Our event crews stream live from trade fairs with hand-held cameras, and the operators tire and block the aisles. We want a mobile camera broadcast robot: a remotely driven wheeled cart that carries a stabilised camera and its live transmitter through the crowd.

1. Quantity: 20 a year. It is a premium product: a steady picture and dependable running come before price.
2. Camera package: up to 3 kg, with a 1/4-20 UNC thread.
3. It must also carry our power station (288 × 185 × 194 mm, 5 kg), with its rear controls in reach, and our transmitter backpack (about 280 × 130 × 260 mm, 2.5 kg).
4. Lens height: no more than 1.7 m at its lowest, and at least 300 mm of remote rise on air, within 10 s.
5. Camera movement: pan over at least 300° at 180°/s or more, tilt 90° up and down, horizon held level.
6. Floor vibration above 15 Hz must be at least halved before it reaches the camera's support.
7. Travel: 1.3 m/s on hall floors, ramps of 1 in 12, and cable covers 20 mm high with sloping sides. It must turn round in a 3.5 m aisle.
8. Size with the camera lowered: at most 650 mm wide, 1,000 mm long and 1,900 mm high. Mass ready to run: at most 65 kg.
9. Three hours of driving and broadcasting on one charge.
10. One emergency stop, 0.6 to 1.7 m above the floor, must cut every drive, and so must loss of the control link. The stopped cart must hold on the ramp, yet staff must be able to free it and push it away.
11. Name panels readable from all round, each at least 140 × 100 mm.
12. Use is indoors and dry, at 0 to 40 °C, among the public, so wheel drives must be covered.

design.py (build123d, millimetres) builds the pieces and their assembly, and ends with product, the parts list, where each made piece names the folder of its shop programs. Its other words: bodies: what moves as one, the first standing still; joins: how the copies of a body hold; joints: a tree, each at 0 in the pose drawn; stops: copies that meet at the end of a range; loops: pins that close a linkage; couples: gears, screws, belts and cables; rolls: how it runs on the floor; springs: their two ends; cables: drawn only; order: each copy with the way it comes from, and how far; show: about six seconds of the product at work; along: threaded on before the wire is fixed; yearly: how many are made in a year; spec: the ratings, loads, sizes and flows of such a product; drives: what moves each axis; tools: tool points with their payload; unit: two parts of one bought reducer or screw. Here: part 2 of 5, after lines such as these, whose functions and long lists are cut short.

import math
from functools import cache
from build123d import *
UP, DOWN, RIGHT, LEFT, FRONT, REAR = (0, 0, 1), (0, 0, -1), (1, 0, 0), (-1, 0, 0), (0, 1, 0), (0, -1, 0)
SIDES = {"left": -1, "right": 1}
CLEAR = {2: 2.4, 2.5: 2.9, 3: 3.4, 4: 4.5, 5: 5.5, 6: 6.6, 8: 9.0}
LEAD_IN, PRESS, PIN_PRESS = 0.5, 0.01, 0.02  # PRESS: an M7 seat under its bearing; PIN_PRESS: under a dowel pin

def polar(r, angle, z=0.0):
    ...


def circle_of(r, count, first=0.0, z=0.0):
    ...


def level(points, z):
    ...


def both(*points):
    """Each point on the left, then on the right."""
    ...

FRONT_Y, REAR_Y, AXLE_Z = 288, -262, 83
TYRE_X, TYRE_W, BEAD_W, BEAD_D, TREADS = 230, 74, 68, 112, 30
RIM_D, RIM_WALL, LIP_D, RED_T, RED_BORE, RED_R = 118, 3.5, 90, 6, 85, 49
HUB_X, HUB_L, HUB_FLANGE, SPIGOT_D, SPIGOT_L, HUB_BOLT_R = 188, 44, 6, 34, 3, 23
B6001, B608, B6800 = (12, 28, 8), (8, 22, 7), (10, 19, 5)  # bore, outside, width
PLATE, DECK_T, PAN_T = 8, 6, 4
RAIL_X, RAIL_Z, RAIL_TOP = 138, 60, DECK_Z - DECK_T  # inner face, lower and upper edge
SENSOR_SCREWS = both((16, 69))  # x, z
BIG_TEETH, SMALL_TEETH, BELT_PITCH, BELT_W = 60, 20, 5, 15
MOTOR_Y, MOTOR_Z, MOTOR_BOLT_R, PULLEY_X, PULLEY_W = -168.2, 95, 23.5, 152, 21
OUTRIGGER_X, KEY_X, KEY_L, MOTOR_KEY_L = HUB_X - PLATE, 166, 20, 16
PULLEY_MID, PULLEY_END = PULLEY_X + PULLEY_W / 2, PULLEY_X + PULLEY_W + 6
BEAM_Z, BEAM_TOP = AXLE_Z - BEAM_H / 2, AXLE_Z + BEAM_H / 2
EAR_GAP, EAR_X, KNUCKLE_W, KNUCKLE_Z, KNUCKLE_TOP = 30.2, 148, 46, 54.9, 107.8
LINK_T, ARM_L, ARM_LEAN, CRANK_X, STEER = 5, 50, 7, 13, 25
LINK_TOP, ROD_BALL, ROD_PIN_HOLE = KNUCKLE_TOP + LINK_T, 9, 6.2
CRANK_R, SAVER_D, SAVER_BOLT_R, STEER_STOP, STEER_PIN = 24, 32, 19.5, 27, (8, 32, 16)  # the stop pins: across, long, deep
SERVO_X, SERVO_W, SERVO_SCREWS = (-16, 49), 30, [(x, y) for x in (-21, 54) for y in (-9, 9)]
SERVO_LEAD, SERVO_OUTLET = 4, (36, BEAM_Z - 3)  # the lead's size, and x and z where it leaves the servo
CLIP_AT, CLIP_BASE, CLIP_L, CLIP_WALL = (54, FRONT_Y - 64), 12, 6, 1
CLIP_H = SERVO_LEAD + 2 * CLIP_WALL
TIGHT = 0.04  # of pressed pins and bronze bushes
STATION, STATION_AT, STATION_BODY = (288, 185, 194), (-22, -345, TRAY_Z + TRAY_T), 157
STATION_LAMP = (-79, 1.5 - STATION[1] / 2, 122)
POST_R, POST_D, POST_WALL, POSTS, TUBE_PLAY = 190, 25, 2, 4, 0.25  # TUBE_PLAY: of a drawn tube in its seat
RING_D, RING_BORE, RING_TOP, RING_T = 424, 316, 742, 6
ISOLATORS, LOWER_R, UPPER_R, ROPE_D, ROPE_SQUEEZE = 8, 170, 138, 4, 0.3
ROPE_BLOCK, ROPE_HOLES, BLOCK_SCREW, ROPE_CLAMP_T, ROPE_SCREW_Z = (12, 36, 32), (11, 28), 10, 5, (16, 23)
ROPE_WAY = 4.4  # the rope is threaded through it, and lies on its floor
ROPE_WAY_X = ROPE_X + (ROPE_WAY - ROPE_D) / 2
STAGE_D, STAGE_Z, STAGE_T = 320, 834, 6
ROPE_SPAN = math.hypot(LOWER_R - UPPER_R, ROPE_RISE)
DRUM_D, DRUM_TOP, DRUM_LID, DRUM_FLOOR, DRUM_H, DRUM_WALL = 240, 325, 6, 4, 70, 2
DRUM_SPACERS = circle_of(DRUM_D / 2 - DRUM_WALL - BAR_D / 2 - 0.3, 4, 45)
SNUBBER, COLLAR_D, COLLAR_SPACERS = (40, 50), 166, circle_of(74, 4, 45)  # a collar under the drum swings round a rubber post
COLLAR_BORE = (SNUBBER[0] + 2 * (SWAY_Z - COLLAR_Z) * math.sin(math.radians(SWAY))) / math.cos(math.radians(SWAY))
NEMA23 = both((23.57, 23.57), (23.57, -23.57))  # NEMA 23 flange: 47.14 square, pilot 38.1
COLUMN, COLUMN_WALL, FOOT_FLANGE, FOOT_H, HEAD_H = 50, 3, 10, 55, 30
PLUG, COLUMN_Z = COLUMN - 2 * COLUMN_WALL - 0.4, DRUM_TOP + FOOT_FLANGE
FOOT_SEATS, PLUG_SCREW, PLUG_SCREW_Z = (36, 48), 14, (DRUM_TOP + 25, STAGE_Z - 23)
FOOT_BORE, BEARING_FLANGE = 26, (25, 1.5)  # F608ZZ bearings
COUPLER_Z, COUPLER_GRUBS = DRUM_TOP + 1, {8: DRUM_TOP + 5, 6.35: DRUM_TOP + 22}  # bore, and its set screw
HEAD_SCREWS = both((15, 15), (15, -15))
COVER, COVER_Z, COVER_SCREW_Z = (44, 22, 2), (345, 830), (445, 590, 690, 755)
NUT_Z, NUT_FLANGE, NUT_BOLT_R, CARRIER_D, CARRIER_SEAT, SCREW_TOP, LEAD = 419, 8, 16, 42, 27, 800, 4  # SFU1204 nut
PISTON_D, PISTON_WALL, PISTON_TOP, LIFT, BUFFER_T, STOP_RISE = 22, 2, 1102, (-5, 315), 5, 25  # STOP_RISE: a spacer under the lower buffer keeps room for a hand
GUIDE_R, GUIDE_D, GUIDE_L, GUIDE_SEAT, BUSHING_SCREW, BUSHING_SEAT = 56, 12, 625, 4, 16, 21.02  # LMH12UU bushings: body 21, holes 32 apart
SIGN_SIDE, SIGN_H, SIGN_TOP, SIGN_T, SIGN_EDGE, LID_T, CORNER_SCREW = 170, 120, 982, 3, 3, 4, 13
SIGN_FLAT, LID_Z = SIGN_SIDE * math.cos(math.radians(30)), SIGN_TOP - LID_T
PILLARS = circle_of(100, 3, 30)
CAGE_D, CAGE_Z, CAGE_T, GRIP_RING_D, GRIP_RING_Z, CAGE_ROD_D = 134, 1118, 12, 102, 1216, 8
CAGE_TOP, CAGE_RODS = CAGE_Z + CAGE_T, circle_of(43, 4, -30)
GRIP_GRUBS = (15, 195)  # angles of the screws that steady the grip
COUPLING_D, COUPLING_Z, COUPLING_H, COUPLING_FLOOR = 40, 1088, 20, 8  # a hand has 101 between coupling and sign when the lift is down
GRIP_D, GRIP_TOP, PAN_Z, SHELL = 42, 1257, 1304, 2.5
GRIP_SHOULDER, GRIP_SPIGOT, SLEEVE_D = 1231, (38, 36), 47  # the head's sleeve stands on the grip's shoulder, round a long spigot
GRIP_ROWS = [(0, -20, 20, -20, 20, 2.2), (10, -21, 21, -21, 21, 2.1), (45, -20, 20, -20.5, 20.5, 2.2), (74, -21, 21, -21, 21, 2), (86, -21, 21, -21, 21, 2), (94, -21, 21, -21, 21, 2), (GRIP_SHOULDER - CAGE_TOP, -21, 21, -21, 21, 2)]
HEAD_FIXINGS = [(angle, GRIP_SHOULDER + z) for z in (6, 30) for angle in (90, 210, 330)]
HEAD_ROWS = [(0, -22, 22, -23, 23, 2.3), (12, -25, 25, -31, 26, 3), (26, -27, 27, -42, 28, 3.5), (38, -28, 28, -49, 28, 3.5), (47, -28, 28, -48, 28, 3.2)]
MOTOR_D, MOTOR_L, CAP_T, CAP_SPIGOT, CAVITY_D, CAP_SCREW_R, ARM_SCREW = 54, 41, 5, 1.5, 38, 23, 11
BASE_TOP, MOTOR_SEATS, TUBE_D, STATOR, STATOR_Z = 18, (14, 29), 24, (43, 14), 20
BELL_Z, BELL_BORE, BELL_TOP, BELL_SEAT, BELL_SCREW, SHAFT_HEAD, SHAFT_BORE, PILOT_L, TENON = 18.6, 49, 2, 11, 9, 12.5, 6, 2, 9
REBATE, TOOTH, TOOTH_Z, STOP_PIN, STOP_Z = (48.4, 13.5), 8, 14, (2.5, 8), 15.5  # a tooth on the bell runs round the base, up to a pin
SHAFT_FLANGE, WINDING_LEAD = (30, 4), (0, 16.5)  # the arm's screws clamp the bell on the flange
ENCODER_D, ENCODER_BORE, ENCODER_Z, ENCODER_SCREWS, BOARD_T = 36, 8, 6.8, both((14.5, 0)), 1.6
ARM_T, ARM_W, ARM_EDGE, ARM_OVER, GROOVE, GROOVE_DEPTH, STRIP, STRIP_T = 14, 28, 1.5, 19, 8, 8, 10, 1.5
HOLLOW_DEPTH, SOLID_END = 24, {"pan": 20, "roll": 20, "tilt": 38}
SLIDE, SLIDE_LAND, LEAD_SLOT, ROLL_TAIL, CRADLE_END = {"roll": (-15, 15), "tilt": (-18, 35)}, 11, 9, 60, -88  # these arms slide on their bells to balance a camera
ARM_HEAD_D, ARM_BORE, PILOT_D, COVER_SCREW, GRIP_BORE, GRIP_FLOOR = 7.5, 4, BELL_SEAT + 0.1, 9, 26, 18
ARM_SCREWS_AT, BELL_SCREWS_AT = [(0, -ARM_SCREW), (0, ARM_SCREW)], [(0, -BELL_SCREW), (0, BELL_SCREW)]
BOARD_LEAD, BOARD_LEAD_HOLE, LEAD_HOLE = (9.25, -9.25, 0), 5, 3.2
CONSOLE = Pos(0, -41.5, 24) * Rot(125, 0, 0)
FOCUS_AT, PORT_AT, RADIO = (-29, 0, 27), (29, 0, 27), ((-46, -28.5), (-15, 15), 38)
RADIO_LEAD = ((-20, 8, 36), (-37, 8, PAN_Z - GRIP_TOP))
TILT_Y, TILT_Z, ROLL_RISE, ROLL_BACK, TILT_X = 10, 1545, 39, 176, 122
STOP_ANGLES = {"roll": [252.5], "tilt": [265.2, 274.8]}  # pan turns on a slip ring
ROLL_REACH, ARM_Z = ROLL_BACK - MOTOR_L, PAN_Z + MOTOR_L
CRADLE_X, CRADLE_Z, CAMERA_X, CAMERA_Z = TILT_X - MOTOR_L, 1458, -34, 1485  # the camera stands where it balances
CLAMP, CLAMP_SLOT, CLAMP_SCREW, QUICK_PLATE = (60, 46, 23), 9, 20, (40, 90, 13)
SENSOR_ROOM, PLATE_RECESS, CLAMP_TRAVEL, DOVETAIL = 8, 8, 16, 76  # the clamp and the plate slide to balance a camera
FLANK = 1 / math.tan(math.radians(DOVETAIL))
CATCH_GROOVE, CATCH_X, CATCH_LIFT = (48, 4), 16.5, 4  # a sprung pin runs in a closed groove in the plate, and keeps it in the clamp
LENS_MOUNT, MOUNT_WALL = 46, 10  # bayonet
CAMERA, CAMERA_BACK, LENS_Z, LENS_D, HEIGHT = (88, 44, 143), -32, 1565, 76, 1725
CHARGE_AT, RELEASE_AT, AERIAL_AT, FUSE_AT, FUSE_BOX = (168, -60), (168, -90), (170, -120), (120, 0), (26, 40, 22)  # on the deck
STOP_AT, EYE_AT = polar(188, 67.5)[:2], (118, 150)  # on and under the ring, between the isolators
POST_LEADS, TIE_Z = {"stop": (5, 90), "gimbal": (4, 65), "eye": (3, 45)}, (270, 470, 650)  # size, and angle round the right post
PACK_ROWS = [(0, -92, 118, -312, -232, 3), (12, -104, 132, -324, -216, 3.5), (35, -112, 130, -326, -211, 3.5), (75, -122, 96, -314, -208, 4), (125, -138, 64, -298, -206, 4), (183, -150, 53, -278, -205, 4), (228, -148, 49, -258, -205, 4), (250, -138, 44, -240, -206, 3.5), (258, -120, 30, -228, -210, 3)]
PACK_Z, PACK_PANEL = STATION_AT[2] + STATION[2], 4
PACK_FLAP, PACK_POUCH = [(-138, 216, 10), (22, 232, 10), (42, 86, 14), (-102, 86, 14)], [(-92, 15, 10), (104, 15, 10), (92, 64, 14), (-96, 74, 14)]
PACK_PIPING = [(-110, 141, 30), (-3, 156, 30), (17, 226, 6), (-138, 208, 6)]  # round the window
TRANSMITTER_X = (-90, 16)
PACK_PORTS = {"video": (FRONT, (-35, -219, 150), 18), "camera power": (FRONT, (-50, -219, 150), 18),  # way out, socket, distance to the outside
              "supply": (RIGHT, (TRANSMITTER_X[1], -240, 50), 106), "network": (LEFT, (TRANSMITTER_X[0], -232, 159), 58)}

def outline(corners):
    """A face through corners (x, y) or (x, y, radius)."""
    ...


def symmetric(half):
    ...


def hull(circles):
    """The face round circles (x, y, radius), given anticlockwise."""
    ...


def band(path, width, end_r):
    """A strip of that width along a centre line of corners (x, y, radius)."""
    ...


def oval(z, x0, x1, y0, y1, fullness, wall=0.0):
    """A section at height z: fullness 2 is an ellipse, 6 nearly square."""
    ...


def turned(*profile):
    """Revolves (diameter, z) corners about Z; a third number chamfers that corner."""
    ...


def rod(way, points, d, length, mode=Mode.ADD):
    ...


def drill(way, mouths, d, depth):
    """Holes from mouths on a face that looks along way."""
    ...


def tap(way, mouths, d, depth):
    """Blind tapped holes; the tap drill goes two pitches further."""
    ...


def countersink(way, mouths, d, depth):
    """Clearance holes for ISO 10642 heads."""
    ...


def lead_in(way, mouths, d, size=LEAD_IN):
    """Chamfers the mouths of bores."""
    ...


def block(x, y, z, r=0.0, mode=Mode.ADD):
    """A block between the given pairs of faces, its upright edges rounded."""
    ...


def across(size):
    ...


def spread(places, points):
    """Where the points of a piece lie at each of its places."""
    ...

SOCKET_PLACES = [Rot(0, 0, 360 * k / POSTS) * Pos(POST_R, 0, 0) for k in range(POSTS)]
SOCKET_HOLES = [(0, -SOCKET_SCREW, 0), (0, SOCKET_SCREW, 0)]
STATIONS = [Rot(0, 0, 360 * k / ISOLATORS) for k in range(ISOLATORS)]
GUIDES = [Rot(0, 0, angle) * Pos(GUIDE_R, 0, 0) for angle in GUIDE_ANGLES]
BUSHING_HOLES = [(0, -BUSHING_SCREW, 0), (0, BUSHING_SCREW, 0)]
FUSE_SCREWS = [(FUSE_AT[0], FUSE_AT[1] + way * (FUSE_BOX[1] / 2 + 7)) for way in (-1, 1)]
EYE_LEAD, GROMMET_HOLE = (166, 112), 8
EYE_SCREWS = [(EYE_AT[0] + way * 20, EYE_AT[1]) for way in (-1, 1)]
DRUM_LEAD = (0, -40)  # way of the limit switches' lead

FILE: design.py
def make_lower_ring():
    with BuildPart() as ring:
        rod(UP, [(0, 0, 0)], RING_D, RING_T)
        drill(DOWN, [(0, 0, 0)], RING_BORE, RING_T)
        drill(DOWN, spread(SOCKET_PLACES, SOCKET_HOLES), CLEAR[5], RING_T)
        drill(DOWN, level([STOP_AT], 0), 22.3, RING_T)
        drill(DOWN, level(EYE_SCREWS, 0), 4, RING_T)
        countersink(DOWN, spread(STATIONS, [(LOWER_R, y, 0) for y in (-BLOCK_SCREW, BLOCK_SCREW)]), 4, RING_T)
    return ring.part


def make_rope_block():
    with BuildPart() as bar:
        x, y, z = ROPE_BLOCK
        block(across(x), across(y), (0, z))
        drill(FRONT, [(ROPE_WAY_X, y / 2, h) for h in ROPE_HOLES], ROPE_WAY, y)
        for way in (FRONT, REAR):
            lead_in(way, [(ROPE_WAY_X, way[1] * y / 2, h) for h in ROPE_HOLES], ROPE_WAY, 1)
        drill(RIGHT, [(x / 2, 0, h) for h in ROPE_SCREW_Z], 3, x)
        tap(DOWN, [(0, -BLOCK_SCREW, 0), (0, BLOCK_SCREW, 0)], 4, 7)
    return bar.part


def make_rope_clamp():
    with BuildPart() as clamp:
        y, low, high = ROPE_BLOCK[1] / 2, ROPE_HOLES[0] - 5, ROPE_BLOCK[2]
        extrude(Plane.YZ * symmetric([(y, low, 1), (y, high, 1)]), ROPE_CLAMP_T, dir=RIGHT)
        drill(LEFT, [(0, 0, h) for h in ROPE_SCREW_Z], CLEAR[3], ROPE_CLAMP_T)
    return clamp.part


def make_upper_plate():
    with BuildPart() as plate:
        rod(UP, [(0, 0, 0)], STAGE_D, STAGE_T)
        drill(DOWN, spread(STATIONS, [(UPPER_R, y, 0) for y in (-BLOCK_SCREW, BLOCK_SCREW)]), CLEAR[4], STAGE_T)
        drill(DOWN, [(0, 0, 0)], PISTON_D + 2, STAGE_T)
        drill(DOWN, level(HEAD_SCREWS, 0), CLEAR[5], STAGE_T)
        drill(DOWN, PILLARS, 4.8, STAGE_T)  # the sign floats until the guide rods have set it
        drill(DOWN, spread(GUIDES, [(0, 0, 0)]), BUSHING_SEAT, STAGE_T)
        drill(DOWN, spread(GUIDES, BUSHING_HOLES), 4, STAGE_T)
        drill(DOWN, circle_of(100, 6, 0), 44, STAGE_T)  # lightening holes
    return plate.part


# Drum and lift
def make_drum_lid():
    with BuildPart() as lid:
        rod(UP, [(0, 0, 0)], DRUM_D, DRUM_LID)
        drill(DOWN, [(0, 0, 0)], 38.3, DRUM_LID)
        drill(DOWN, level(NEMA23, 0), CLEAR[5], DRUM_LID)
        drill(DOWN, level([DRUM_LEAD], 0), GROMMET_HOLE, DRUM_LID)
        countersink(UP, level(DRUM_SPACERS, DRUM_LID), 5, DRUM_LID)
    return lid.part


def make_drum_floor():
    with BuildPart() as floor:
        rod(UP, [(0, 0, 0)], DRUM_D, DRUM_FLOOR)
        drill(DOWN, [(0, 0, 0)], 96, DRUM_FLOOR)
        drill(DOWN, DRUM_SPACERS + COLLAR_SPACERS, CLEAR[5], DRUM_FLOOR)
    return floor.part


def make_swing_collar():
    with BuildPart() as collar:
        rod(UP, [(0, 0, 0)], COLLAR_D, DECK_T)
        drill(DOWN, [(0, 0, 0)], COLLAR_BORE, DECK_T)
        drill(DOWN, COLLAR_SPACERS, CLEAR[5], DECK_T)
    return collar.part


def plug_holes(z):
    for way in (LEFT, RIGHT):
        tap(way, [(way[0] * PLUG / 2, y, z) for y in (-PLUG_SCREW, PLUG_SCREW)], 4, 7)


def make_column_foot():
    with BuildPart() as foot:
        block(across(64), across(64), (0, FOOT_FLANGE), 6)
        block(across(PLUG), across(PLUG), (0, FOOT_H), 4)
        chamfer(foot.edges().group_by(Axis.Z)[-1], 0.8)
        drill(DOWN, [(0, 0, 0)], FOOT_BORE, FOOT_SEATS[0] + BEARING_FLANGE[1])
        drill(DOWN, [(0, 0, 0)], B608[1] - PRESS, FOOT_H)
        drill(UP, [(0, 0, FOOT_H)], FOOT_BORE, BEARING_FLANGE[1])
        lead_in(UP, [(0, 0, FOOT_H - BEARING_FLANGE[1])], B608[1] - PRESS, 0.3)
        drill(DOWN, level(NEMA23, 0), 5, FOOT_FLANGE)
        drill(FRONT, [(0, 32, z - DRUM_TOP) for z in COUPLER_GRUBS.values()], 4.5, 24)  # key holes for the coupling
        plug_holes(PLUG_SCREW_Z[0] - DRUM_TOP)
    return foot.part


def make_column_head():
    with BuildPart() as head:
        block(across(PLUG), across(PLUG), (0, HEAD_H), 4)
        chamfer(head.edges().group_by(Axis.Z)[0], 0.8)
        drill(UP, [(0, 0, HEAD_H)], PISTON_D + 3, HEAD_H - 5)
        drill(UP, [(0, 0, HEAD_H)], PISTON_D + 1, HEAD_H)
        lead_in(UP, [(0, 0, HEAD_H)], PISTON_D + 3)
        lead_in(DOWN, [(0, 0, 0)], PISTON_D + 1, 0.8)
        tap(UP, level(HEAD_SCREWS, HEAD_H), 5, 10)
        plug_holes(PLUG_SCREW_Z[1] - STAGE_Z + HEAD_H)
    return head.part


def make_column():
    with BuildPart() as column:
        length = STAGE_Z - COLUMN_Z
        block(across(COLUMN), across(COLUMN), (0, length), COLUMN_WALL + 1)
        block(across(COLUMN - 2 * COLUMN_WALL), across(COLUMN - 2 * COLUMN_WALL), (0, length), 1, Mode.SUBTRACT)
        for way in (LEFT, RIGHT):
            drill(way, [(way[0] * COLUMN / 2, y, z - COLUMN_Z) for y in (-PLUG_SCREW, PLUG_SCREW) for z in PLUG_SCREW_Z], CLEAR[4], COLUMN_WALL)
        drill(REAR, [(0, -COLUMN / 2, z - COLUMN_Z) for z in COVER_SCREW_Z], 3, COLUMN_WALL)
    return column.part


def make_column_cover():
    with BuildPart() as cover:
        (width, depth, wall), length = COVER, COVER_Z[1] - COVER_Z[0]
        block(across(width), (0, depth), (0, length))
        block(across(width - 2 * wall), (wall, depth), (0, length), mode=Mode.SUBTRACT)
        drill(REAR, [(0, 0, z - COVER_Z[0]) for z in COVER_SCREW_Z], CLEAR[3], wall)
    return cover.part


def make_nut_carrier():
    with BuildPart() as carrier:
        top, seat = 2 * CARRIER_SEAT + 3, PISTON_D + TUBE_PLAY
        turned((seat, 0, LEAD_IN), (CARRIER_D, 0, LEAD_IN), (CARRIER_D, top, LEAD_IN), (seat, top, LEAD_IN), (seat, top - CARRIER_SEAT), (16, top - CARRIER_SEAT), (16, CARRIER_SEAT), (seat, CARRIER_SEAT))
        tap(DOWN, circle_of(NUT_BOLT_R, 4, 45), 4, 10)
        for way in (LEFT, RIGHT):
            drill(way, [(way[0] * CARRIER_D / 2, 0, top - 12)], 5, 12)
        drill(REAR, [(0, -CARRIER_D / 2, 20)], 6, 3.5)
    return carrier.part


def make_rod_coupling():
    with BuildPart() as coupling:
        top, seat, floor = CAGE_Z - COUPLING_Z, PISTON_TOP - COUPLING_Z, CAGE_Z - COUPLING_Z - COUPLING_FLOOR
        turned((PISTON_D + TUBE_PLAY, 0, LEAD_IN), (COUPLING_D, 0, 1), (COUPLING_D, COUPLING_H, 1), (26, COUPLING_H), (26, top, LEAD_IN), (10, top, LEAD_IN), (10, floor), (16, floor), (16, seat), (PISTON_D + TUBE_PLAY, seat))
        for way in (LEFT, RIGHT):
            drill(way, [(way[0] * COUPLING_D / 2, 0, seat / 2)], 5, 12)
    return coupling.part


def make_guide_rod():
    with BuildPart() as guide:
        turned((0, 0), (GUIDE_D, 0, LEAD_IN), (GUIDE_D, GUIDE_L, LEAD_IN), (0, GUIDE_L))
        tap(UP, [(0, 0, GUIDE_L)], 6, 14)
    return guide.part


# Sign and cage
def make_sign_lid():
    with BuildPart() as lid:
        with BuildSketch() as plan:
            RegularPolygon(SIGN_FLAT - SIGN_T - 0.3, 6, major_radius=False)
            fillet(plan.vertices(), 12)
        extrude(amount=LID_T)
        drill(DOWN, [(0, 0, 0)], PISTON_D + 2, LID_T)
        drill(DOWN, spread(GUIDES, [(0, 0, 0)]), BUSHING_SEAT, LID_T)
        drill(DOWN, spread(GUIDES, BUSHING_HOLES), 4, LID_T)
        drill(DOWN, circle_of(SIGN_SIDE - CORNER_SCREW, 6), CLEAR[3], LID_T)
        countersink(UP, level(PILLARS, LID_T), 4, LID_T)
    return lid.part


def make_sign_corner():
    with BuildPart() as corner:
        def flank(along, inward):
            return tuple(Vector(polar(along, 120)) + Vector(polar(inward, 210)))[:2]

        def plan(half):
            return outline([(0, 0)] + half + [(x, -y) for x, y in half[::-1]])

        extrude(plan([flank(SIGN_EDGE, 0), flank(SIGN_EDGE, SIGN_T), flank(18, SIGN_T), flank(18, SIGN_T + 2.5), (-CORNER_SCREW - 4.5, 4)]), SIGN_H - LID_T)
        extrude(plan([flank(SIGN_EDGE, 0), flank(SIGN_EDGE, SIGN_T)]), SIGN_H)
        drill(UP, [(-CORNER_SCREW, 0, SIGN_H - LID_T)], 2.3, 10)
    return corner.part


def make_sign_panel():
    with BuildPart() as panel:
        block(across(SIGN_SIDE - 2 * SIGN_EDGE - 0.4), (0, SIGN_T), (0, SIGN_H))
    return panel.part


def make_cage_plate():
    with BuildPart() as plate:
        rod(UP, [(0, 0, 0)], CAGE_D, CAGE_T)
        drill(DOWN, [(0, 0, 0)], 10, CAGE_T)
        drill(DOWN, spread(GUIDES, [(0, 0, 0)]), CLEAR[6], CAGE_T)
        drill(DOWN, spread(GUIDES, [(0, 0, 0)]), GUIDE_D + 0.05, GUIDE_SEAT)
        drill(DOWN, CAGE_RODS, CLEAR[4], CAGE_T)
    return plate.part


def make_grip_ring():
    with BuildPart() as ring:
        rod(UP, [(0, 0, 0)], GRIP_RING_D, CAGE_T)
        drill(DOWN, [(0, 0, 0)], GRIP_D + 1, CAGE_T)
        drill(DOWN, CAGE_RODS, CLEAR[4], CAGE_T)
        for angle in GRIP_GRUBS:
            drill(polar(1, angle), [polar(GRIP_RING_D / 2, angle, CAGE_T / 2)], CLEAR[6], 18)
            drill(polar(1, angle), [polar(GRIP_RING_D / 2, angle, CAGE_T / 2)], 6, 33)
    return ring.part


# Gimbal
def make_grip():
    with BuildPart() as grip:
        (d, length), shoulder = GRIP_SPIGOT, GRIP_SHOULDER - CAGE_TOP
        top = shoulder + length
        loft([oval(*row) for row in GRIP_ROWS])
        turned((0, shoulder), (d, shoulder), (d, top, 1), (0, top))
        drill(UP, [(0, 0, top)], GRIP_BORE, top - GRIP_FLOOR)
        drill(DOWN, [(0, 0, 0)], 12.2, 15)  # for the 3/8-16 UNC insert
        for angle, z in HEAD_FIXINGS:
            drill(polar(1, angle), [polar(d / 2, angle, z - CAGE_TOP)], 4, 4.6)
    return grip.part


def make_gimbal_head():
    with BuildPart() as head:
        top = PAN_Z - GRIP_TOP
        mouth, bore = GRIP_SHOULDER - GRIP_TOP, GRIP_SPIGOT[0] + 0.2
        loft([oval(*row) for row in HEAD_ROWS])
        turned((0, mouth), (SLEEVE_D, mouth, 2), (SLEEVE_D, 9), (0, 9))
        loft([oval(min(max(z, 10), top - 5), *rest, SHELL + 1) for z, *rest in HEAD_ROWS[1:4]] + [oval(top - 5, *HEAD_ROWS[4][1:], SHELL + 1)], mode=Mode.SUBTRACT)
        drill(DOWN, [(0, 0, mouth)], bore, 16 - mouth)
        lead_in(DOWN, [(0, 0, mouth)], bore)
        rod(UP, circle_of(16, 2, 45, 18.2), 5, top - 21)  # they keep the controller down
        drill(UP, [(0, 0, top)], 12.6, 5)
        drill(UP, level(ARM_SCREWS_AT, top), CLEAR[4], 5)
        drill(UP, level([BOARD_LEAD], top), BOARD_LEAD_HOLE, 5)
        for angle, z in HEAD_FIXINGS:
            drill(polar(1, angle), [polar(30, angle, z - GRIP_TOP)], 6.5, 30 - SLEEVE_D / 2 + 0.5)
            drill(polar(1, angle), [polar(30, angle, z - GRIP_TOP)], CLEAR[3], 12)
        with BuildSketch(Plane(CONSOLE)) as pad:  # for the display, joystick and keys
            RectangleRounded(34, 30, 4)
        extrude(pad.sketch, -5)
        extrude(pad.sketch, 8, mode=Mode.SUBTRACT)
        rod(RIGHT, [FOCUS_AT], 16, 6)  # boss for the focus wheel
        rod(LEFT, [PORT_AT], 14, 6)  # and for the socket of the cart's lead
        drill(RIGHT, [PORT_AT], 8.2, 10)
        block((RADIO[0][0], -25), RADIO[1], (top - 5, top), 2)  # shelf for the radio
        inside, outside = map(Vector, RADIO_LEAD)
        rod(tuple(outside - inside), [RADIO_LEAD[0]], LEAD_HOLE, 24, Mode.SUBTRACT)  # ways of the leads
        drill(LEFT, [FOCUS_AT], LEAD_HOLE, 10)
        with Locations(CONSOLE):
            Hole(3, 9)
    return head.part


def make_motor_cap():
    with BuildPart() as cap:
        top = CAP_T + CAP_SPIGOT
        turned((ENCODER_BORE, 0, LEAD_IN), (MOTOR_D, 0, 0.3), (MOTOR_D, CAP_T), (CAVITY_D - 0.05, CAP_T), (CAVITY_D - 0.05, top, 0.3), (ENCODER_BORE, top, LEAD_IN))
        drill(DOWN, level(ARM_SCREWS_AT, 0), 4, top)
        drill(DOWN, [BOARD_LEAD], BOARD_LEAD_HOLE, top)
        drill(DOWN, level(ENCODER_SCREWS, 0), 2, top)
        countersink(DOWN, circle_of(CAP_SCREW_R, 3, 0), 3, CAP_T)
    return cap.part


def make_motor_base():
    with BuildPart() as base:
        (rear, front), seat, width = MOTOR_SEATS, B6800[1] - PRESS, B6800[2]
        turned((CAVITY_D, CAP_T, 0.3), (MOTOR_D, CAP_T, 0.3), (MOTOR_D, REBATE[1], 0.3), REBATE, (REBATE[0], BASE_TOP, 0.3), (28, BASE_TOP), (28, STATOR_Z), (TUBE_D, STATOR_Z), (TUBE_D, front + width, 0.3),
               (seat, front + width, 0.3), (seat, front), (17, front), (17, rear + width), (seat, rear + width), (seat, rear, 0.3), (CAVITY_D, rear))
        tap(DOWN, circle_of(CAP_SCREW_R, 3, 0, CAP_T), 3, 6.5)
        drill(UP, [(*WINDING_LEAD, BASE_TOP)], LEAD_HOLE, BASE_TOP - rear)  # for the winding's leads
        for angle in sum(STOP_ANGLES.values(), []):
            drill(polar(1, angle), [polar(MOTOR_D / 2, angle, STOP_Z)], STOP_PIN[0] - PIN_PRESS, STOP_PIN[1])
    return base.part


def make_motor_bell():
    with BuildPart() as bell:
        ceiling, seat, skirt = MOTOR_L - BELL_TOP, STATOR_Z + STATOR[1] + 1, BELL_BORE + 0.6
        turned((skirt, TOOTH_Z, 0.3), (MOTOR_D, TOOTH_Z, 0.3), (MOTOR_D, MOTOR_L, 1.5), (BELL_SEAT, MOTOR_L, 0.3), (BELL_SEAT, ceiling, 0.3), (46, ceiling), (46, seat), (BELL_BORE, seat), (BELL_BORE, BELL_Z + 0.3), (skirt, BELL_Z))
        with BuildSketch(Plane.XY.offset(TOOTH_Z)):
            Circle(MOTOR_D)
            Rectangle(MOTOR_D, TOOTH, align=(Align.MIN, Align.CENTER), mode=Mode.SUBTRACT)
        extrude(amount=BELL_Z - TOOTH_Z, mode=Mode.SUBTRACT)
        drill(UP, level(BELL_SCREWS_AT, MOTOR_L), CLEAR[4], BELL_TOP)
    return bell.part


def make_motor_shaft():  # M10 x 0.75 for the magnet nut
    with BuildPart() as shaft:
        tip, shoulder, top = MOTOR_SEATS[0] - 4.5, MOTOR_SEATS[1] + B6800[2], MOTOR_L + PILOT_L
        (flange, thick), face, pilot = SHAFT_FLANGE, MOTOR_L - BELL_TOP, BELL_SEAT + 0.05
        turned((SHAFT_BORE, tip, 0.3), (10, tip, LEAD_IN), (10, shoulder), (SHAFT_HEAD, shoulder), (SHAFT_HEAD, face - thick), (flange, face - thick, 0.3), (flange, face, 0.3), (pilot, face), (pilot, top, LEAD_IN), (SHAFT_BORE, top, LEAD_IN))
        for side in SIDES.values():  # the tenon keys the arm that slides on it
            block(across(flange), sorted((side * TENON / 2, side * flange)), (MOTOR_L - 0.2, top), mode=Mode.SUBTRACT)
        drill(UP, level(BELL_SCREWS_AT, face), 4, thick)
    return shaft.part


def make_encoder_board():
    with BuildPart() as board:
        rod(UP, [(0, 0, 0)], ENCODER_D, BOARD_T)
        drill(DOWN, [(0, 0, 0)], ENCODER_BORE, BOARD_T)
        drill(DOWN, level(ENCODER_SCREWS, 0), 2.2, BOARD_T)
    return board.part


def make_motor_cover():
    with BuildPart() as cover:
        top = ARM_T + 3
        turned((0, 0.3), (MOTOR_D, 0.3), (MOTOR_D, top - 4), (MOTOR_D - 2, top - 1.5), (MOTOR_D - 7, top), (0, top))
        drill(DOWN, [(0, 0, 0)], MOTOR_D - 4, ARM_T)
        block(across(ARM_W + 0.5), (-MOTOR_D, 0), (0, ARM_T), mode=Mode.SUBTRACT)
        countersink(UP, [(COVER_SCREW, 0, top)], 3, 3)
    return cover.part


def arm_path(name):
    """An arm's centre line in its own plane, from its first motor to its far end."""
    mid = ARM_T / 2
    if name == "pan":  # x rearward, y up from the pan motor
        slope = Vector(polar(1, -90 - ROLL_RISE))
        axis = Vector(-TILT_Y, TILT_Z - ARM_Z) + Vector(polar(ROLL_BACK + mid, -ROLL_RISE))
        knee = axis + slope * ((mid - axis.Y) / slope.Y)
        return [(-ARM_OVER, mid), (knee.X, mid, 30), tuple(axis - slope * ARM_OVER)[:2]]
    if name == "roll":  # x to the right, y along the roll axis
        return [(-ROLL_TAIL, mid), (TILT_X - 46, mid, 20), (TILT_X + mid, 58, 20), (TILT_X + mid, ROLL_REACH + ARM_OVER)]
    return [(CRADLE_X - mid, SLIDE_LAND - SLIDE[name][0]), (CRADLE_X - mid, CRADLE_Z - mid - TILT_Z, 18), (CRADLE_END, CRADLE_Z - mid - TILT_Z)]  # x to the right, y up


def arm_seats(name):
    """Where an arm bears on its motors: middle of the face, the way that it looks, and the motor's end."""
    if name == "pan":
        return [((0, 0, 0), REAR, "bell"), (tuple(Vector(-TILT_Y, TILT_Z - ARM_Z) + Vector(polar(ROLL_BACK, -ROLL_RISE))), polar(1, 180 - ROLL_RISE), "cap")]
    if name == "roll":
        return [((0, 0, 0), REAR, "bell"), ((TILT_X, ROLL_REACH, 0), LEFT, "cap")]
    return [((CRADLE_X, 0, 0), RIGHT, "bell")]


def groove_path(name, past, short=0):
    """The lead's way along an arm, from one axis, or the end of its slide, to the next. Both ends run on by past; short then cuts them back, but not at a slide."""
    path = arm_path(name)
    ends = [Vector(at) - Vector(way) * (ARM_T / 2) for at, way, _ in arm_seats(name)] + [Vector(CAMERA_X, path[-1][1])]
    runs = (past - (SLIDE[name][1] + SLIDE_LAND if name in SLIDE else short), past - short)
    first, last = [tuple(end + (end - Vector(*near[:2])).normalized() * run)[:2] for end, near, run in zip(ends, (path[1], path[-2]), runs)]
    return [first, *path[1:-1], last]


def bell_face(name):
    """The face that an arm lays on its bell: x along the arm, z into it."""
    (at, way, _), (a, b) = arm_seats(name)[0], [Vector(*p[:2]) for p in arm_path(name)[:2]]
    return Plane(at, x_dir=b - a, z_dir=-Vector(way))


def lead_holes(name):
    """Where leads pass an arm's wall: middle, way out and size."""
    (at, way, _), far = arm_seats(name)[0], arm_seats(name)[1:]
    holes = [(at, way, SHAFT_BORE)] * (name not in SLIDE) + [((CAMERA_X, CRADLE_Z - TILT_Z, 0), FRONT, SHAFT_BORE)] * (not far)
    for at, way, _ in far:
        holes += [(at, way, SHAFT_BORE), (tuple(Plane(at, x_dir=UP, z_dir=way).from_local_coords(BOARD_LEAD)), way, BOARD_LEAD_HOLE)]
    return holes


def make_arm(name):
    with BuildPart() as arm:
        top = ARM_W / 2
        extrude(band(arm_path(name), ARM_T, 4), top, both=True)
        fillet(arm.edges().group_by(Axis.Z)[0] + arm.edges().group_by(Axis.Z)[-1], ARM_EDGE)
        extrude(Pos(0, 0, top) * band(groove_path(name, 6), STRIP, STRIP / 2), STRIP_T, dir=DOWN, mode=Mode.SUBTRACT)
        extrude(Pos(0, 0, top) * band(groove_path(name, GROOVE / 2), GROOVE, GROOVE / 2), GROOVE_DEPTH, dir=DOWN, mode=Mode.SUBTRACT)
        extrude(Pos(0, 0, top) * band(groove_path(name, GROOVE / 2, SOLID_END[name] + GROOVE / 2), GROOVE, GROOVE / 2), HOLLOW_DEPTH, dir=DOWN, mode=Mode.SUBTRACT)
        wells = groove_path(name, 0)
        drill(UP, level([wells[0]] * (name not in SLIDE) + [wells[-1]], top), 7, top + 3)
        for at, way, d in lead_holes(name):
            drill(way, [at], d, ARM_T / 2)
        if name in SLIDE:
            low, high = SLIDE[name]
            with BuildSketch(bell_face(name)):  # for the screws
                with Locations(*[((low + high) / 2, y) for _, y in BELL_SCREWS_AT]):
                    SlotCenterToCenter(high - low, CLEAR[4])
            extrude(amount=ARM_T, mode=Mode.SUBTRACT)
            with BuildSketch(bell_face(name)):  # for the shaft's tenon, and for the lead on its way to the hollow
                with Locations(((low + high + SLIDE_LAND) / 2, 0)):
                    SlotCenterToCenter(high - low + SLIDE_LAND + 6, TENON + 0.1)
            extrude(amount=LEAD_SLOT, mode=Mode.SUBTRACT)
        for at, way, end in arm_seats(name)[name in SLIDE:]:
            at, out, pitch = Vector(at), Vector(way), BELL_SCREW if end == "bell" else ARM_SCREW
            back, along = tuple(-out), Vector(-out.Y, out.X)
            mouths = [tuple(at - out * ARM_T + along * s) for s in (-pitch, pitch)]
            drill(back, mouths, CLEAR[4], ARM_T)
            drill(back, mouths, ARM_HEAD_D, ARM_BORE)
            tap(back, [tuple(at - out * ARM_T + Vector(0, 0, -COVER_SCREW))], 3, 6.5)
            if end == "bell":
                drill(way, [tuple(at)], PILOT_D, PILOT_L + 0.3)
        if name == "tilt":
            y = CRADLE_Z - TILT_Z
            for width, depth in ((CLEAR[4], ARM_T), (ARM_HEAD_D, ARM_BORE)):
                with BuildSketch(Plane.XZ.offset(ARM_T - y)):
                    with Locations(*[(CAMERA_X + s, 0) for s in (-CLAMP_SCREW, CLAMP_SCREW)]):
                        SlotCenterToCenter(CLAMP_TRAVEL, width)
                extrude(amount=-depth, mode=Mode.SUBTRACT)
    return arm.part


def make_strip(name):
    with BuildPart() as strip:
        extrude(band(groove_path(name, 5.8), STRIP - 0.4, STRIP / 2 - 0.2), STRIP_T)
    return strip.part


def dovetail(width, floor, height, mode):
    extrude(Plane.XZ * symmetric([(width / 2, floor), (width / 2 - FLANK * height, floor + height)]), QUICK_PLATE[1] / 2, both=True, mode=mode)


def make_plate_clamp():
    with BuildPart() as clamp:
        x, y, z = CLAMP
        block(across(x), across(y), (0, z), 5)
        dovetail(QUICK_PLATE[0] + 0.2, z - CLAMP_SLOT, CLAMP_SLOT, Mode.SUBTRACT)
        block(across(24), across(22), (0, SENSOR_ROOM), 4, Mode.SUBTRACT)  # room for the attitude sensor
        tap(DOWN, both((CLAMP_SCREW, 0, 0)), 4, 8)
        drill(LEFT, [(-x / 2, 0, z - CLAMP_SLOT / 2)], 4, 13)
        drill(RIGHT, [(x / 2, 0, z - CLAMP_SLOT / 2)], 6, 13)
    return clamp.part


def make_quick_plate():
    with BuildPart() as plate:
        x, y, z = QUICK_PLATE
        block(across(x), across(y), (0, z), 4)
        dovetail(x, 0, z, Mode.INTERSECT)
        with BuildSketch():
            SlotOverall(60, 6.6, rotation=90)  # for the 1/4-20 UNC camera screw
        extrude(amount=z, mode=Mode.SUBTRACT)
        with BuildSketch():
            SlotOverall(66, 12.6, rotation=90)
        extrude(amount=PLATE_RECESS, mode=Mode.SUBTRACT)
        with BuildSketch(Plane.YZ.offset(CATCH_X)):
            with Locations((0, CLAMP_SLOT / 2)):
                SlotOverall(*CATCH_GROOVE)
        extrude(amount=x / 2, mode=Mode.SUBTRACT)
    return plate.part


# Standard parts
SCREW_HEADS = {"ISO4762": {2: (3.8, 2), 3: (5.5, 3), 4: (7, 4), 5: (8.5, 5), 6: (10, 6), 6.35: (12, 4), 8: (13, 8), 9.525: (14.3, 9.5)}, "ISO7380": {3: (5.7, 1.65), 4: (7.6, 2.2), 5: (9.5, 2.75), 6: (10.5, 3.3)}, "TAPPING": {2.9: (5.5, 2.4)}}


@cache
def make_screw(standard, d, length):
    with BuildPart() as screw:
        across_head, top = SCREW_HEADS.get(standard, {}).get(d, (d, 0))
        head = {"ISO4762": [(d, 0), (across_head, 0), (across_head, top, 0.1 * d)], "ISO10642": [(d, -0.62 * d), (2.24 * d, 0)], "ISO4026": [(d, 0)], "ROD": [(d, 0)]}
        dome = [(d, 0), (across_head, 0), (across_head, 0.2 * top), (0.8 * across_head, 0.7 * top), (0.55 * across_head, top)]
        turned((0, -length), (d, -length, 0.1 * d), *head.get(standard, dome), (0, top))
        if standard != "ROD":
            with BuildSketch(Plane.XY.offset(top)):
                RegularPolygon((0.38 if standard == "ISO4762" else 0.26) * d, 6, major_radius=False)
            extrude(amount=-0.4 * d, mode=Mode.SUBTRACT)
    return screw.part


def make_nut(d, flats, height):
    with BuildPart() as nut:
        with BuildSketch():
            RegularPolygon(flats / 2, 6, major_radius=False)
            Circle(d / 2, mode=Mode.SUBTRACT)
        extrude(amount=height)
    return nut.part


def make_round(*profile):
    with BuildPart() as piece:
        turned(*profile)
    return piece.part


def make_ring(bore, d, z0, z1):
    return make_round((bore, z0), (d, z0), (d, z1), (bore, z1))


def make_dowel(d, length):
    return make_round((0, 0), (d, 0, 0.1 * d), (d, length, 0.1 * d), (0, length))


def make_bearing_ring(size, outer, flange=None):
    bore, d, width = size
    land, race = bore + 0.32 * (d - bore), d - 0.32 * (d - bore)
    if not outer:
        return make_ring(bore, land, 0, width)
    foot = [(flange[0], 0), flange, (d, flange[1])] if flange else [(d, 0)]
    return make_round((race, 0), *foot, (d, width), (race, width), (race, width - 0.3), (land + 0.1, width - 0.3), (land + 0.1, 0.3), (race, 0.3))


def make_flanged_bush(shaft, d, length, flange):
    return make_round((shaft + 0.05, -length), (d + TIGHT, -length, 0.4), (d + TIGHT, 0), (flange, 0), (flange, 1), (shaft + 0.05, 1, 0.3))


def make_grommet(plate):
    return make_round((5, -1.5), (11, -1.5, 0.5), (11, 0), (GROMMET_HOLE, 0), (GROMMET_HOLE, plate), (11, plate), (11, plate + 1.5, 0.5), (5, plate + 1.5))


def make_thumb_screw():
    with BuildPart() as screw:
        turned((0, -16), (4, -16, 0.4), (4, 0), (8, 0), (8, 5), (16, 5, 0.5), (16, 9.5, 0.5), (0, 9.5))
        drill(UP, circle_of(8.3, 16, 0, 9.5), 1.6, 4.5)
    return screw.part


def make_box(x, y, z, r=0.0):
    with BuildPart() as box:
        block(x, y, z, r)
    return box.part

# Bought drive parts
def make_tyre():
    with BuildPart() as tyre:
        r, bead, half, seat = AXLE_Z, BEAD_W / 2, TYRE_W / 2, 0.975 * BEAD_D / 2  # it is stretched onto the rim
        wall = [(seat, bead), (RIM_D / 2 + 1, bead), (RIM_D / 2 + 7, half, 6), (r - 3, half, 10)]
        grooves = [p for z in (18, 0, -18) for p in ((r, z + 1), (r - 2, z + 1), (r - 2, z - 1), (r, z - 1))]
        section = wall + [(r, 21)] + grooves + [(r, -21)] + [(p[0], -p[1], *p[2:]) for p in wall[::-1]]
        revolve(Plane.XZ * outline(section), Axis.Z)
        revolve(Plane.XZ * outline([(seat + 5, -bead + 5, 3), (r - 7, -bead + 5, 8), (r - 7, bead - 5, 8), (seat + 5, bead - 5, 3)]), Axis.Z, mode=Mode.SUBTRACT)
        for way in (-1, 1):
            with Locations(*[Rot(0, 0, 360 * (k + (way > 0) / 2) / TREADS) * Pos(r + 1.2, 0, way * 19.5) * Rot(way * 18, way * -4, 0) for k in range(TREADS)]):
                Box(8, 2, 34, mode=Mode.SUBTRACT)
    return tyre.part


def pulley_tip(teeth):
    return teeth * BELT_PITCH / math.pi / 2 - 0.57


def make_pulley(teeth):
    with BuildPart() as pulley:
        tip, end = pulley_tip(teeth), PULLEY_X + PULLEY_W
        with BuildSketch(Plane.XY.offset(PULLEY_X)):
            Circle(tip)
            with PolarLocations(tip - 0.6, teeth):
                Circle(1.5, mode=Mode.SUBTRACT)
        extrude(amount=PULLEY_W)
        rod(UP, [(0, 0, PULLEY_X), (0, 0, end - 2)], 2 * tip + 5, 2)
        if teeth == BIG_TEETH:
            rod(UP, [(0, 0, end)], 30, PULLEY_END - end)
            drill(DOWN, circle_of(30, 6, 0, PULLEY_X), 18, PULLEY_W)
        else:
            drill(RIGHT, [(tip, 0, PULLEY_MID)], 4, tip)
        block((0, 7.8), across(4), (PULLEY_X, HUB_X), mode=Mode.SUBTRACT)  # DIN 6885 keyway
        drill(DOWN, [(0, 0, PULLEY_X)], 12, HUB_X - PULLEY_X)
    return pulley.part


def make_belt():
    with BuildPart() as belt:
        for grow, mode in ((1.7, Mode.ADD), (0, Mode.SUBTRACT)):
            extrude(Plane.YZ * hull([(REAR_Y, AXLE_Z, pulley_tip(BIG_TEETH) + grow), (MOTOR_Y, MOTOR_Z, pulley_tip(SMALL_TEETH) + grow)]), BELT_W / 2, both=True, mode=mode)
    return belt.part


def make_key(middle, length):
    with BuildPart() as key:
        with BuildSketch(Plane.YZ.offset(3.5)):
            with Locations((0, middle)):
                SlotOverall(length, 4, rotation=90)
        extrude(amount=4)
    return key.part


def make_wheel_motor():
    with BuildPart() as motor:
        turned((0, -130), (50, -130, 2), (50, -100), (60, -100, 1.5), (60, -45, 1.5), (54, -45), (54, 0, 1), (24, 0), (24, 3, 0.5), (12.1, 3), (12.1, -20), (0, -20))
        drill(UP, circle_of(MOTOR_BOLT_R, 4, 45), 5, 11)
    return motor.part


def make_wheel_motor_shaft():
    key = make_key(PULLEY_MID - RAIL_X, MOTOR_KEY_L)
    with BuildPart() as shaft:
        turned((0, -19.9), (12, -19.9), (12, 35, 0.5), (0, 35))
        add(key, mode=Mode.SUBTRACT)
    return shaft.part


def make_servo():
    with BuildPart() as servo:
        block(SERVO_X, across(SERVO_W), (BEAM_TOP - 39, KNUCKLE_TOP - 6.3), 4)
        block((SERVO_X[0] - 10, SERVO_X[1] + 10), across(SERVO_W), (BEAM_TOP, BEAM_TOP + 3), 3)
        drill(UP, level(SERVO_SCREWS, BEAM_TOP + 3), CLEAR[4], 3)
        drill(UP, [(0, 0, KNUCKLE_TOP - 6.3)], 10.1, 12)
    return servo.part


def make_servo_horn():
    with BuildPart() as horn:
        turned((0, -18.2), (10, -18.2), (10, -6), (26, -6), (26, 0), (0, 0))
        drill(UP, circle_of(9, 4, 45), 3, 6)
    return horn.part


def make_servo_saver():
    with BuildPart() as saver:
        flange = 2 * CRANK_R - 1
        turned((0, 0), (26, 0), (26, LINK_T), (flange, LINK_T), (flange, LINK_T + 3), (SAVER_D, LINK_T + 3), (SAVER_D, 24, 1), (0, 24))
        drill(UP, circle_of(9, 4, 45, 24), CLEAR[3], 24)
        drill(UP, circle_of(9, 4, 45, 24), 6.2, 24 - LINK_T)
        drill(UP, circle_of(SAVER_BOLT_R, 4, 0, LINK_T + 3), CLEAR[3], 3)
    return saver.part


def make_kingpin():
    with BuildPart() as pin:
        shoulder = AXLE_Z - EAR_GAP / 2 - LINK_TOP
        turned((0, shoulder - 13), (8, shoulder - 13, 0.8), (8, shoulder), (9.98, shoulder, 0.3), (9.98, 0), (16, 0), (16, 7, 0.7), (0, 7))
        with BuildSketch(Plane.XY.offset(7)):
            RegularPolygon(2.5, 6, major_radius=False)
        extrude(amount=-4, mode=Mode.SUBTRACT)
    return pin.part


def make_rod_end():
    with BuildPart() as end:
        rod(UP, [(0, 0, -3.4)], 20, 6.8)
        block((0, 18), across(9), across(6.8))
        rod(RIGHT, [(16, 0, 0)], 11, 14)
        drill(RIGHT, [(30, 0, 0)], 6, 13)
        Sphere(6.4, mode=Mode.SUBTRACT)
    return end.part


def make_rod_ball():
    with BuildPart() as ball:
        Sphere(6.35)
        block(across(14), across(14), across(ROD_BALL), mode=Mode.INTERSECT)
        drill(UP, [(0, 0, 7)], 6.1, 14)
    return ball.part


def make_lift_motor():
    with BuildPart() as motor:
        block(across(57), across(57), (-76, 0), 4)
        for x, y in NEMA23:
            block((x - 5.5, x + 5.5), (y - 5.5, y + 5.5), (-76, -5), 1, Mode.SUBTRACT)
        rod(DOWN, [(0, 0, -76)], 54, 30)
        rod(UP, [(0, 0, 0)], 38.1, 1.6)
        drill(UP, level(NEMA23, 0), 5.3, 5)
        drill(UP, [(0, 0, 1.6)], 8.1, 21.6)
    return motor.part


def make_coupler():
    with BuildPart() as coupler:
        lower, upper = COUPLER_GRUBS
        turned((lower, COUPLER_Z), (20, COUPLER_Z, 0.5), (20, COUPLER_Z + 25, 0.5), (upper, COUPLER_Z + 25), (upper, COUPLER_Z + 14.5), (lower, COUPLER_Z + 14.5))
        drill(FRONT, [(0, 10, z) for z in COUPLER_GRUBS.values()], 4, 10)
    return coupler.part


def make_ball_nut():
    with BuildPart() as nut:
        turned((12.1, 0), (CARRIER_D, 0), (CARRIER_D, NUT_FLANGE), (22, NUT_FLANGE), (22, NUT_FLANGE + CARRIER_SEAT - 1), (12.1, NUT_FLANGE + CARRIER_SEAT - 1))
        drill(DOWN, circle_of(NUT_BOLT_R, 4, 45), CLEAR[4], NUT_FLANGE)
    return nut.part


def make_ball_bushing():
    with BuildPart() as bushing:
        extrude(hull([(0, -BUSHING_SCREW, 5), (0, 0, 13.5), (0, BUSHING_SCREW, 5), (0, 0, 13.5)]), 6)
        rod(UP, [(0, 0, 0)], 21, 30)
        drill(DOWN, [(0, 0, 0)], GUIDE_D + 0.04, 30)
        drill(DOWN, BUSHING_HOLES, CLEAR[4], 6)
    return bushing.part


def make_rope_loop():
    with BuildPart() as loop:
        half = ROPE_BLOCK[1] / 2 + 1
        with BuildLine() as path:
            Line((0, -half), (0, half))
            RadiusArc((0, half), (ROPE_SPAN, half), ROPE_SPAN / 2)
            Line((ROPE_SPAN, half), (ROPE_SPAN, -half))
            RadiusArc((ROPE_SPAN, -half), (0, -half), ROPE_SPAN / 2)
        with BuildSketch(Plane.XZ.offset(half)):
            Circle(ROPE_D / 2)
        sweep(path=path.line)
    return loop.part


def make_stator():
    with BuildPart() as stator:
        d, height = STATOR
        with BuildSketch(Plane.XY.offset(STATOR_Z)):
            Circle(d / 2)
            with PolarLocations(d / 2 - 2, 18):
                Rectangle(8, 1.2, mode=Mode.SUBTRACT)
            Circle(TUBE_D / 2 + 0.03, mode=Mode.SUBTRACT)
        extrude(amount=height)
    return stator.part


def make_magnet_nut():
    with BuildPart() as nut:
        under, face = MOTOR_SEATS[0] - 4.5, MOTOR_SEATS[0]
        turned((10, under), (15, under), (15, face - 1), (12.6, face - 1), (12.6, face), (10, face))
        block(across(13), across(16), (under, face), mode=Mode.INTERSECT)
    return nut.part


def post_lead(name):
    """Where a lead lies on the right post, from the post's axis."""
    d, angle = POST_LEADS[name]
    return polar((POST_D + d) / 2 + 0.2, angle)


def make_cable_clip():  # keeps the servo's lead near the pivot, where the beam cannot pinch it
    with BuildPart() as clip:
        block(across(CLIP_BASE), across(CLIP_BASE), (0, 0.8), 2)
        block(across(CLIP_L), across(CLIP_H), (0, CLIP_H))
        drill(RIGHT, [(CLIP_L / 2, 0, CLIP_H / 2)], SERVO_LEAD, CLIP_L)
        block(across(CLIP_L), across(SERVO_LEAD - 1), (CLIP_H / 2, CLIP_H), mode=Mode.SUBTRACT)
    return clip.part


def make_cable_tie():
    with BuildPart() as tie:
        for wall, mode in ((1.2, Mode.ADD), (0, Mode.SUBTRACT)):
            extrude(hull([(0, 0, POST_D / 2 + wall), *[(*post_lead(name)[:2], POST_LEADS[name][0] / 2 + 0.3 + wall) for name in reversed(POST_LEADS)]]), 4.8, mode=mode)
    return tie.part


# Bought electrics
def make_fuse_holder():
    with BuildPart() as holder:
        x, y, depth = FUSE_BOX
        block(across(x), across(y), (-depth, 10), 2)  # its lid snaps on over the fuses
        block(across(x + 4), across(y + 26), (0, 3), 4)
        drill(UP, [(0, v - FUSE_AT[1], 3) for _, v in FUSE_SCREWS], CLEAR[4], 3)
    return holder.part


def make_module(length, width, height):
    with BuildPart() as module:
        block(across(length), across(width), (0, height), 2)
        block(across(length + 24), across(14), (0, 2), 3)
        block(across(length - 10), across(10), (height, height + 5))  # row of keyed sockets
        drill(UP, both((length / 2 + 6, 0, 2)), CLEAR[4], 2)
    return module.part


def make_range_sensor():
    with BuildPart() as sensor:
        z = SENSOR_SCREWS[0][1]
        block(across(42), (0, 11), (z - 7, z + 7), 1)
        drill(FRONT, [(x, 11, z) for x, z in SENSOR_SCREWS], CLEAR[3], 11)
        drill(FRONT, both((5, 11, z)), 6, 1.5)
    return sensor.part


def make_driving_camera():
    with BuildPart() as eye:
        block(across(28), across(24), (0, 28), 3)
        block(across(50), across(12), (0, 3), 3)
        rod(FRONT, [(0, 12, 15)], 15, 9)
        drill(UP, [(x - EYE_AT[0], 0, 3) for x, _ in EYE_SCREWS], CLEAR[4], 3)
    return eye.part


def station_body():
    with BuildPart() as body:
        block(across(STATION[0]), across(STATION[1]), (4, STATION_BODY), 24)
        fillet(body.edges().group_by(Axis.Z)[0] + body.edges().group_by(Axis.Z)[-1], 6)
    return body.part


def make_station():
    with BuildPart() as station:
        (length, width, _), face = STATION, -STATION[1] / 2
        add(station_body())
        block(across(length - 12), across(width - 12), (9, STATION_BODY - 5), 18, Mode.SUBTRACT)
        rod(UP, both((105, 60, 0), (105, -60, 0)), 24, 5)
        for x, z in (((-42, 40), (97, 135)), ((-100, -58), (92, 144)), ((58, 104), (76, 144))):
            block(x, (face, face + 1.5), z, mode=Mode.SUBTRACT)  # fields of the display, the lamp and the 12 V sockets
        rod(REAR, [(81, face + 1.5, 118)], 34, 4)
        drill(REAR, [STATION_LAMP], 20, 5)
        drill(REAR, [(70, face + 1.5, 92), (92, face + 1.5, 92)], 7, 3)
        for x in (-34, -11, 12, 34):
            block((x - 7, x + 7), (face, face + 4), (78, 85), mode=Mode.SUBTRACT)  # USB sockets
        for x, z, w in ((-2, 66, 16), (-2, 24, 26), (81, 82, 16)):
            block((x - w / 2, x + w / 2), (face - 1, face + 2), (z - 3.5, z + 3.5))  # keys
        for z in range(30, 86, 9):
            block((-length / 2, -length / 2 + 3), across(110), (z, z + 4), mode=Mode.SUBTRACT)  # vents
        block((-length / 2, -length / 2 + 2), across(96), (98, 134), mode=Mode.SUBTRACT)  # flap of the charging inlet
        drill(RIGHT, [(length / 2, y, 90) for y in (-45, 0, 45)], 36, 3)
    return station.part


def make_station_handle():
    with BuildPart() as handle:
        top = STATION[2]
        fork = [(66, -15, 40), (124, -80, 11), (143, -62, 11), (94, 0, 14), (143, 62, 11), (124, 80, 11), (66, 15, 40)]
        extrude(Pos(0, 0, STATION_BODY - 8) * symmetric(fork), top - STATION_BODY + 8, dir=UP)
        arch = band([(-156, STATION_BODY - 10), (-86, top - 7, 60), (86, top - 7, 60), (156, STATION_BODY - 10)], 14, 0)
        extrude(Plane.XZ * arch, 90, both=True, mode=Mode.INTERSECT)
        add(station_body(), mode=Mode.SUBTRACT)
    return handle.part


@cache
def pack_body(wall=0):
    rows = PACK_ROWS if not wall else [(min(max(z, wall), PACK_ROWS[-1][0] - wall), *rest) for z, *rest in PACK_ROWS]
    with BuildPart() as body:
        loft([oval(*row, wall) for row in rows])
    return body.part


def pack_field(corners):
    return Solid.extrude(Plane.XZ.offset(256) * outline(corners), (0, -80, 0))


def pack_window():
    return pack_field([(-106, 148, 25), (-8, 162, 25), (10, 220, 4), (-132, 204, 4)])


def make_backpack():
    with BuildPart() as pack:
        add(pack_body())
        for corners in (PACK_FLAP, PACK_POUCH):
            add(pack_body(-PACK_PANEL) & pack_field(corners))
        add(pack_body(-PACK_PANEL - 3) & pack_field(PACK_PIPING))
        add(pack_body(3), mode=Mode.SUBTRACT)
        add(pack_window(), mode=Mode.SUBTRACT)
        for way, at, distance in PACK_PORTS.values():
            rod(way, [at], 9, distance + 10, Mode.SUBTRACT)
        block((-70, 30), (-250, -236), (1, 36))  # pad under the transmitter
    return pack.part


def make_pack_window():
    with BuildPart() as window:
        add(pack_body())
        add(pack_body(3), mode=Mode.SUBTRACT)
        add(pack_window(), mode=Mode.INTERSECT)
    return window.part


def make_pack_tab(x, y, z, proud):
    with BuildPart() as tab:
        block(x, y, z)
        add(pack_body(-proud), mode=Mode.SUBTRACT)
    return tab.part


def make_pack_straps():
    with BuildPart() as straps:
        back = -POST_R - POST_D / 2 - 2
        edge = [(-168, 135, 8), (-224, 268, 8), (-120, 310, 120), (10, 311, 160), (122, 265, 8), (128, 128, 200), (186, -10, 10), (150, -20, 10), (40, 120, 60), (42, 262, 12), (-30, 288, 60), (-120, 288, 12), (-140, 240, 30), (-120, 140, 8)]
        extrude(Plane.XZ.offset(-back) * outline(edge), 11, dir=REAR)
        fillet(straps.edges().group_by(Axis.Y)[0] + straps.edges().group_by(Axis.Y)[-1], 4)
        rod(UP, [(0, -POST_R, 288)], POST_D + 7, 14)  # hanging loop
        drill(DOWN, [(0, -POST_R, 288)], POST_D, 14)
        add(pack_body(), mode=Mode.SUBTRACT)
    return straps.part


def make_transmitter():
    with BuildPart() as unit:
        block(TRANSMITTER_X, (-252, -219), (36, 212), 10)
        block((-86, 12), (-248, -223), (40, 208), 6, Mode.SUBTRACT)
        block((-78, 4), (-253, -250), (158, 204))  # screen
    return unit.part


def make_camera():
    with BuildPart() as camera:
        x, y, z = CAMERA
        block(across(x), (0, y), (0, z), 7)
        block(across(x), (20, y + 24), (0, 38), 12)  # grip
        chamfer(camera.edges().group_by(Axis.Z)[-1], 3)
        block(across(x - 12), (6, y - 6), (14, z - 14), 3, Mode.SUBTRACT)
        block((-32, 31), (0, 1.5), (54, 131), mode=Mode.SUBTRACT)
        block((-30, 29), (-2.5, 1), (132.5, 138))  # the screen's hinge
        block((-32, 31), (-1.5, 1), (50, 53))  # and its finger ledge
        for low in (48, 72, 96, 120):  # ribs of the cage
            block((x / 2 - 1, x / 2 + 3), (8, y - 8), (low, low + 16), 1)
        rod(FRONT, [(0, y, LENS_Z - CAMERA_Z)], 62, 4)
        drill(FRONT, [(0, y + 4, LENS_Z - CAMERA_Z)], LENS_MOUNT, MOUNT_WALL)
        rod(REAR, [(-4, 0, 29)], 22, 2)  # control wheel and keys
        rod(REAR, [(-4, 0, 29)], 9, 3)
        rod(REAR, [(-22, 0, 36), (-26, 0, 25), (-20, 0, 16), (16, 0, 30), (27, 0, 30), (-24, 0, 46)], 6, 1.5)
        rod(LEFT, [(-x / 2, 22, 24), (-x / 2, 22, 56)], 18, 3)  # dials
        block((-x / 2 - 3, -x / 2 + 1), (10, 34), (70, 92))
        drill(DOWN, [(0, CAMERA_SCREW_Y, 0)], 6.35, 7)  # 1/4-20 UNC
        drill(UP, [(TOP_X - CAMERA_X, CAMERA_SCREW_Y, z)], 6.35, 7)
    return camera.part


def make_lens():
    d, bayonet = LENS_D, [(0, -MOUNT_WALL - 2), (LENS_MOUNT + 4, -MOUNT_WALL - 2), (LENS_MOUNT + 4, -MOUNT_WALL), (LENS_MOUNT, -MOUNT_WALL), (LENS_MOUNT, 0)]
    return make_round(*bayonet, (62, 0), (62, 5), (d - 6, 9), (d - 6, 15), (d - 2, 15, 0.6), (d - 2, 29, 0.6), (d - 6, 29), (d - 6, 33), (d, 35), (d, 48, 0.6), (d - 2, 48), (d - 2, 50), (d, 50), (d, 60, 1), (d - 8, 60), (d - 14, 54), (0, 56))
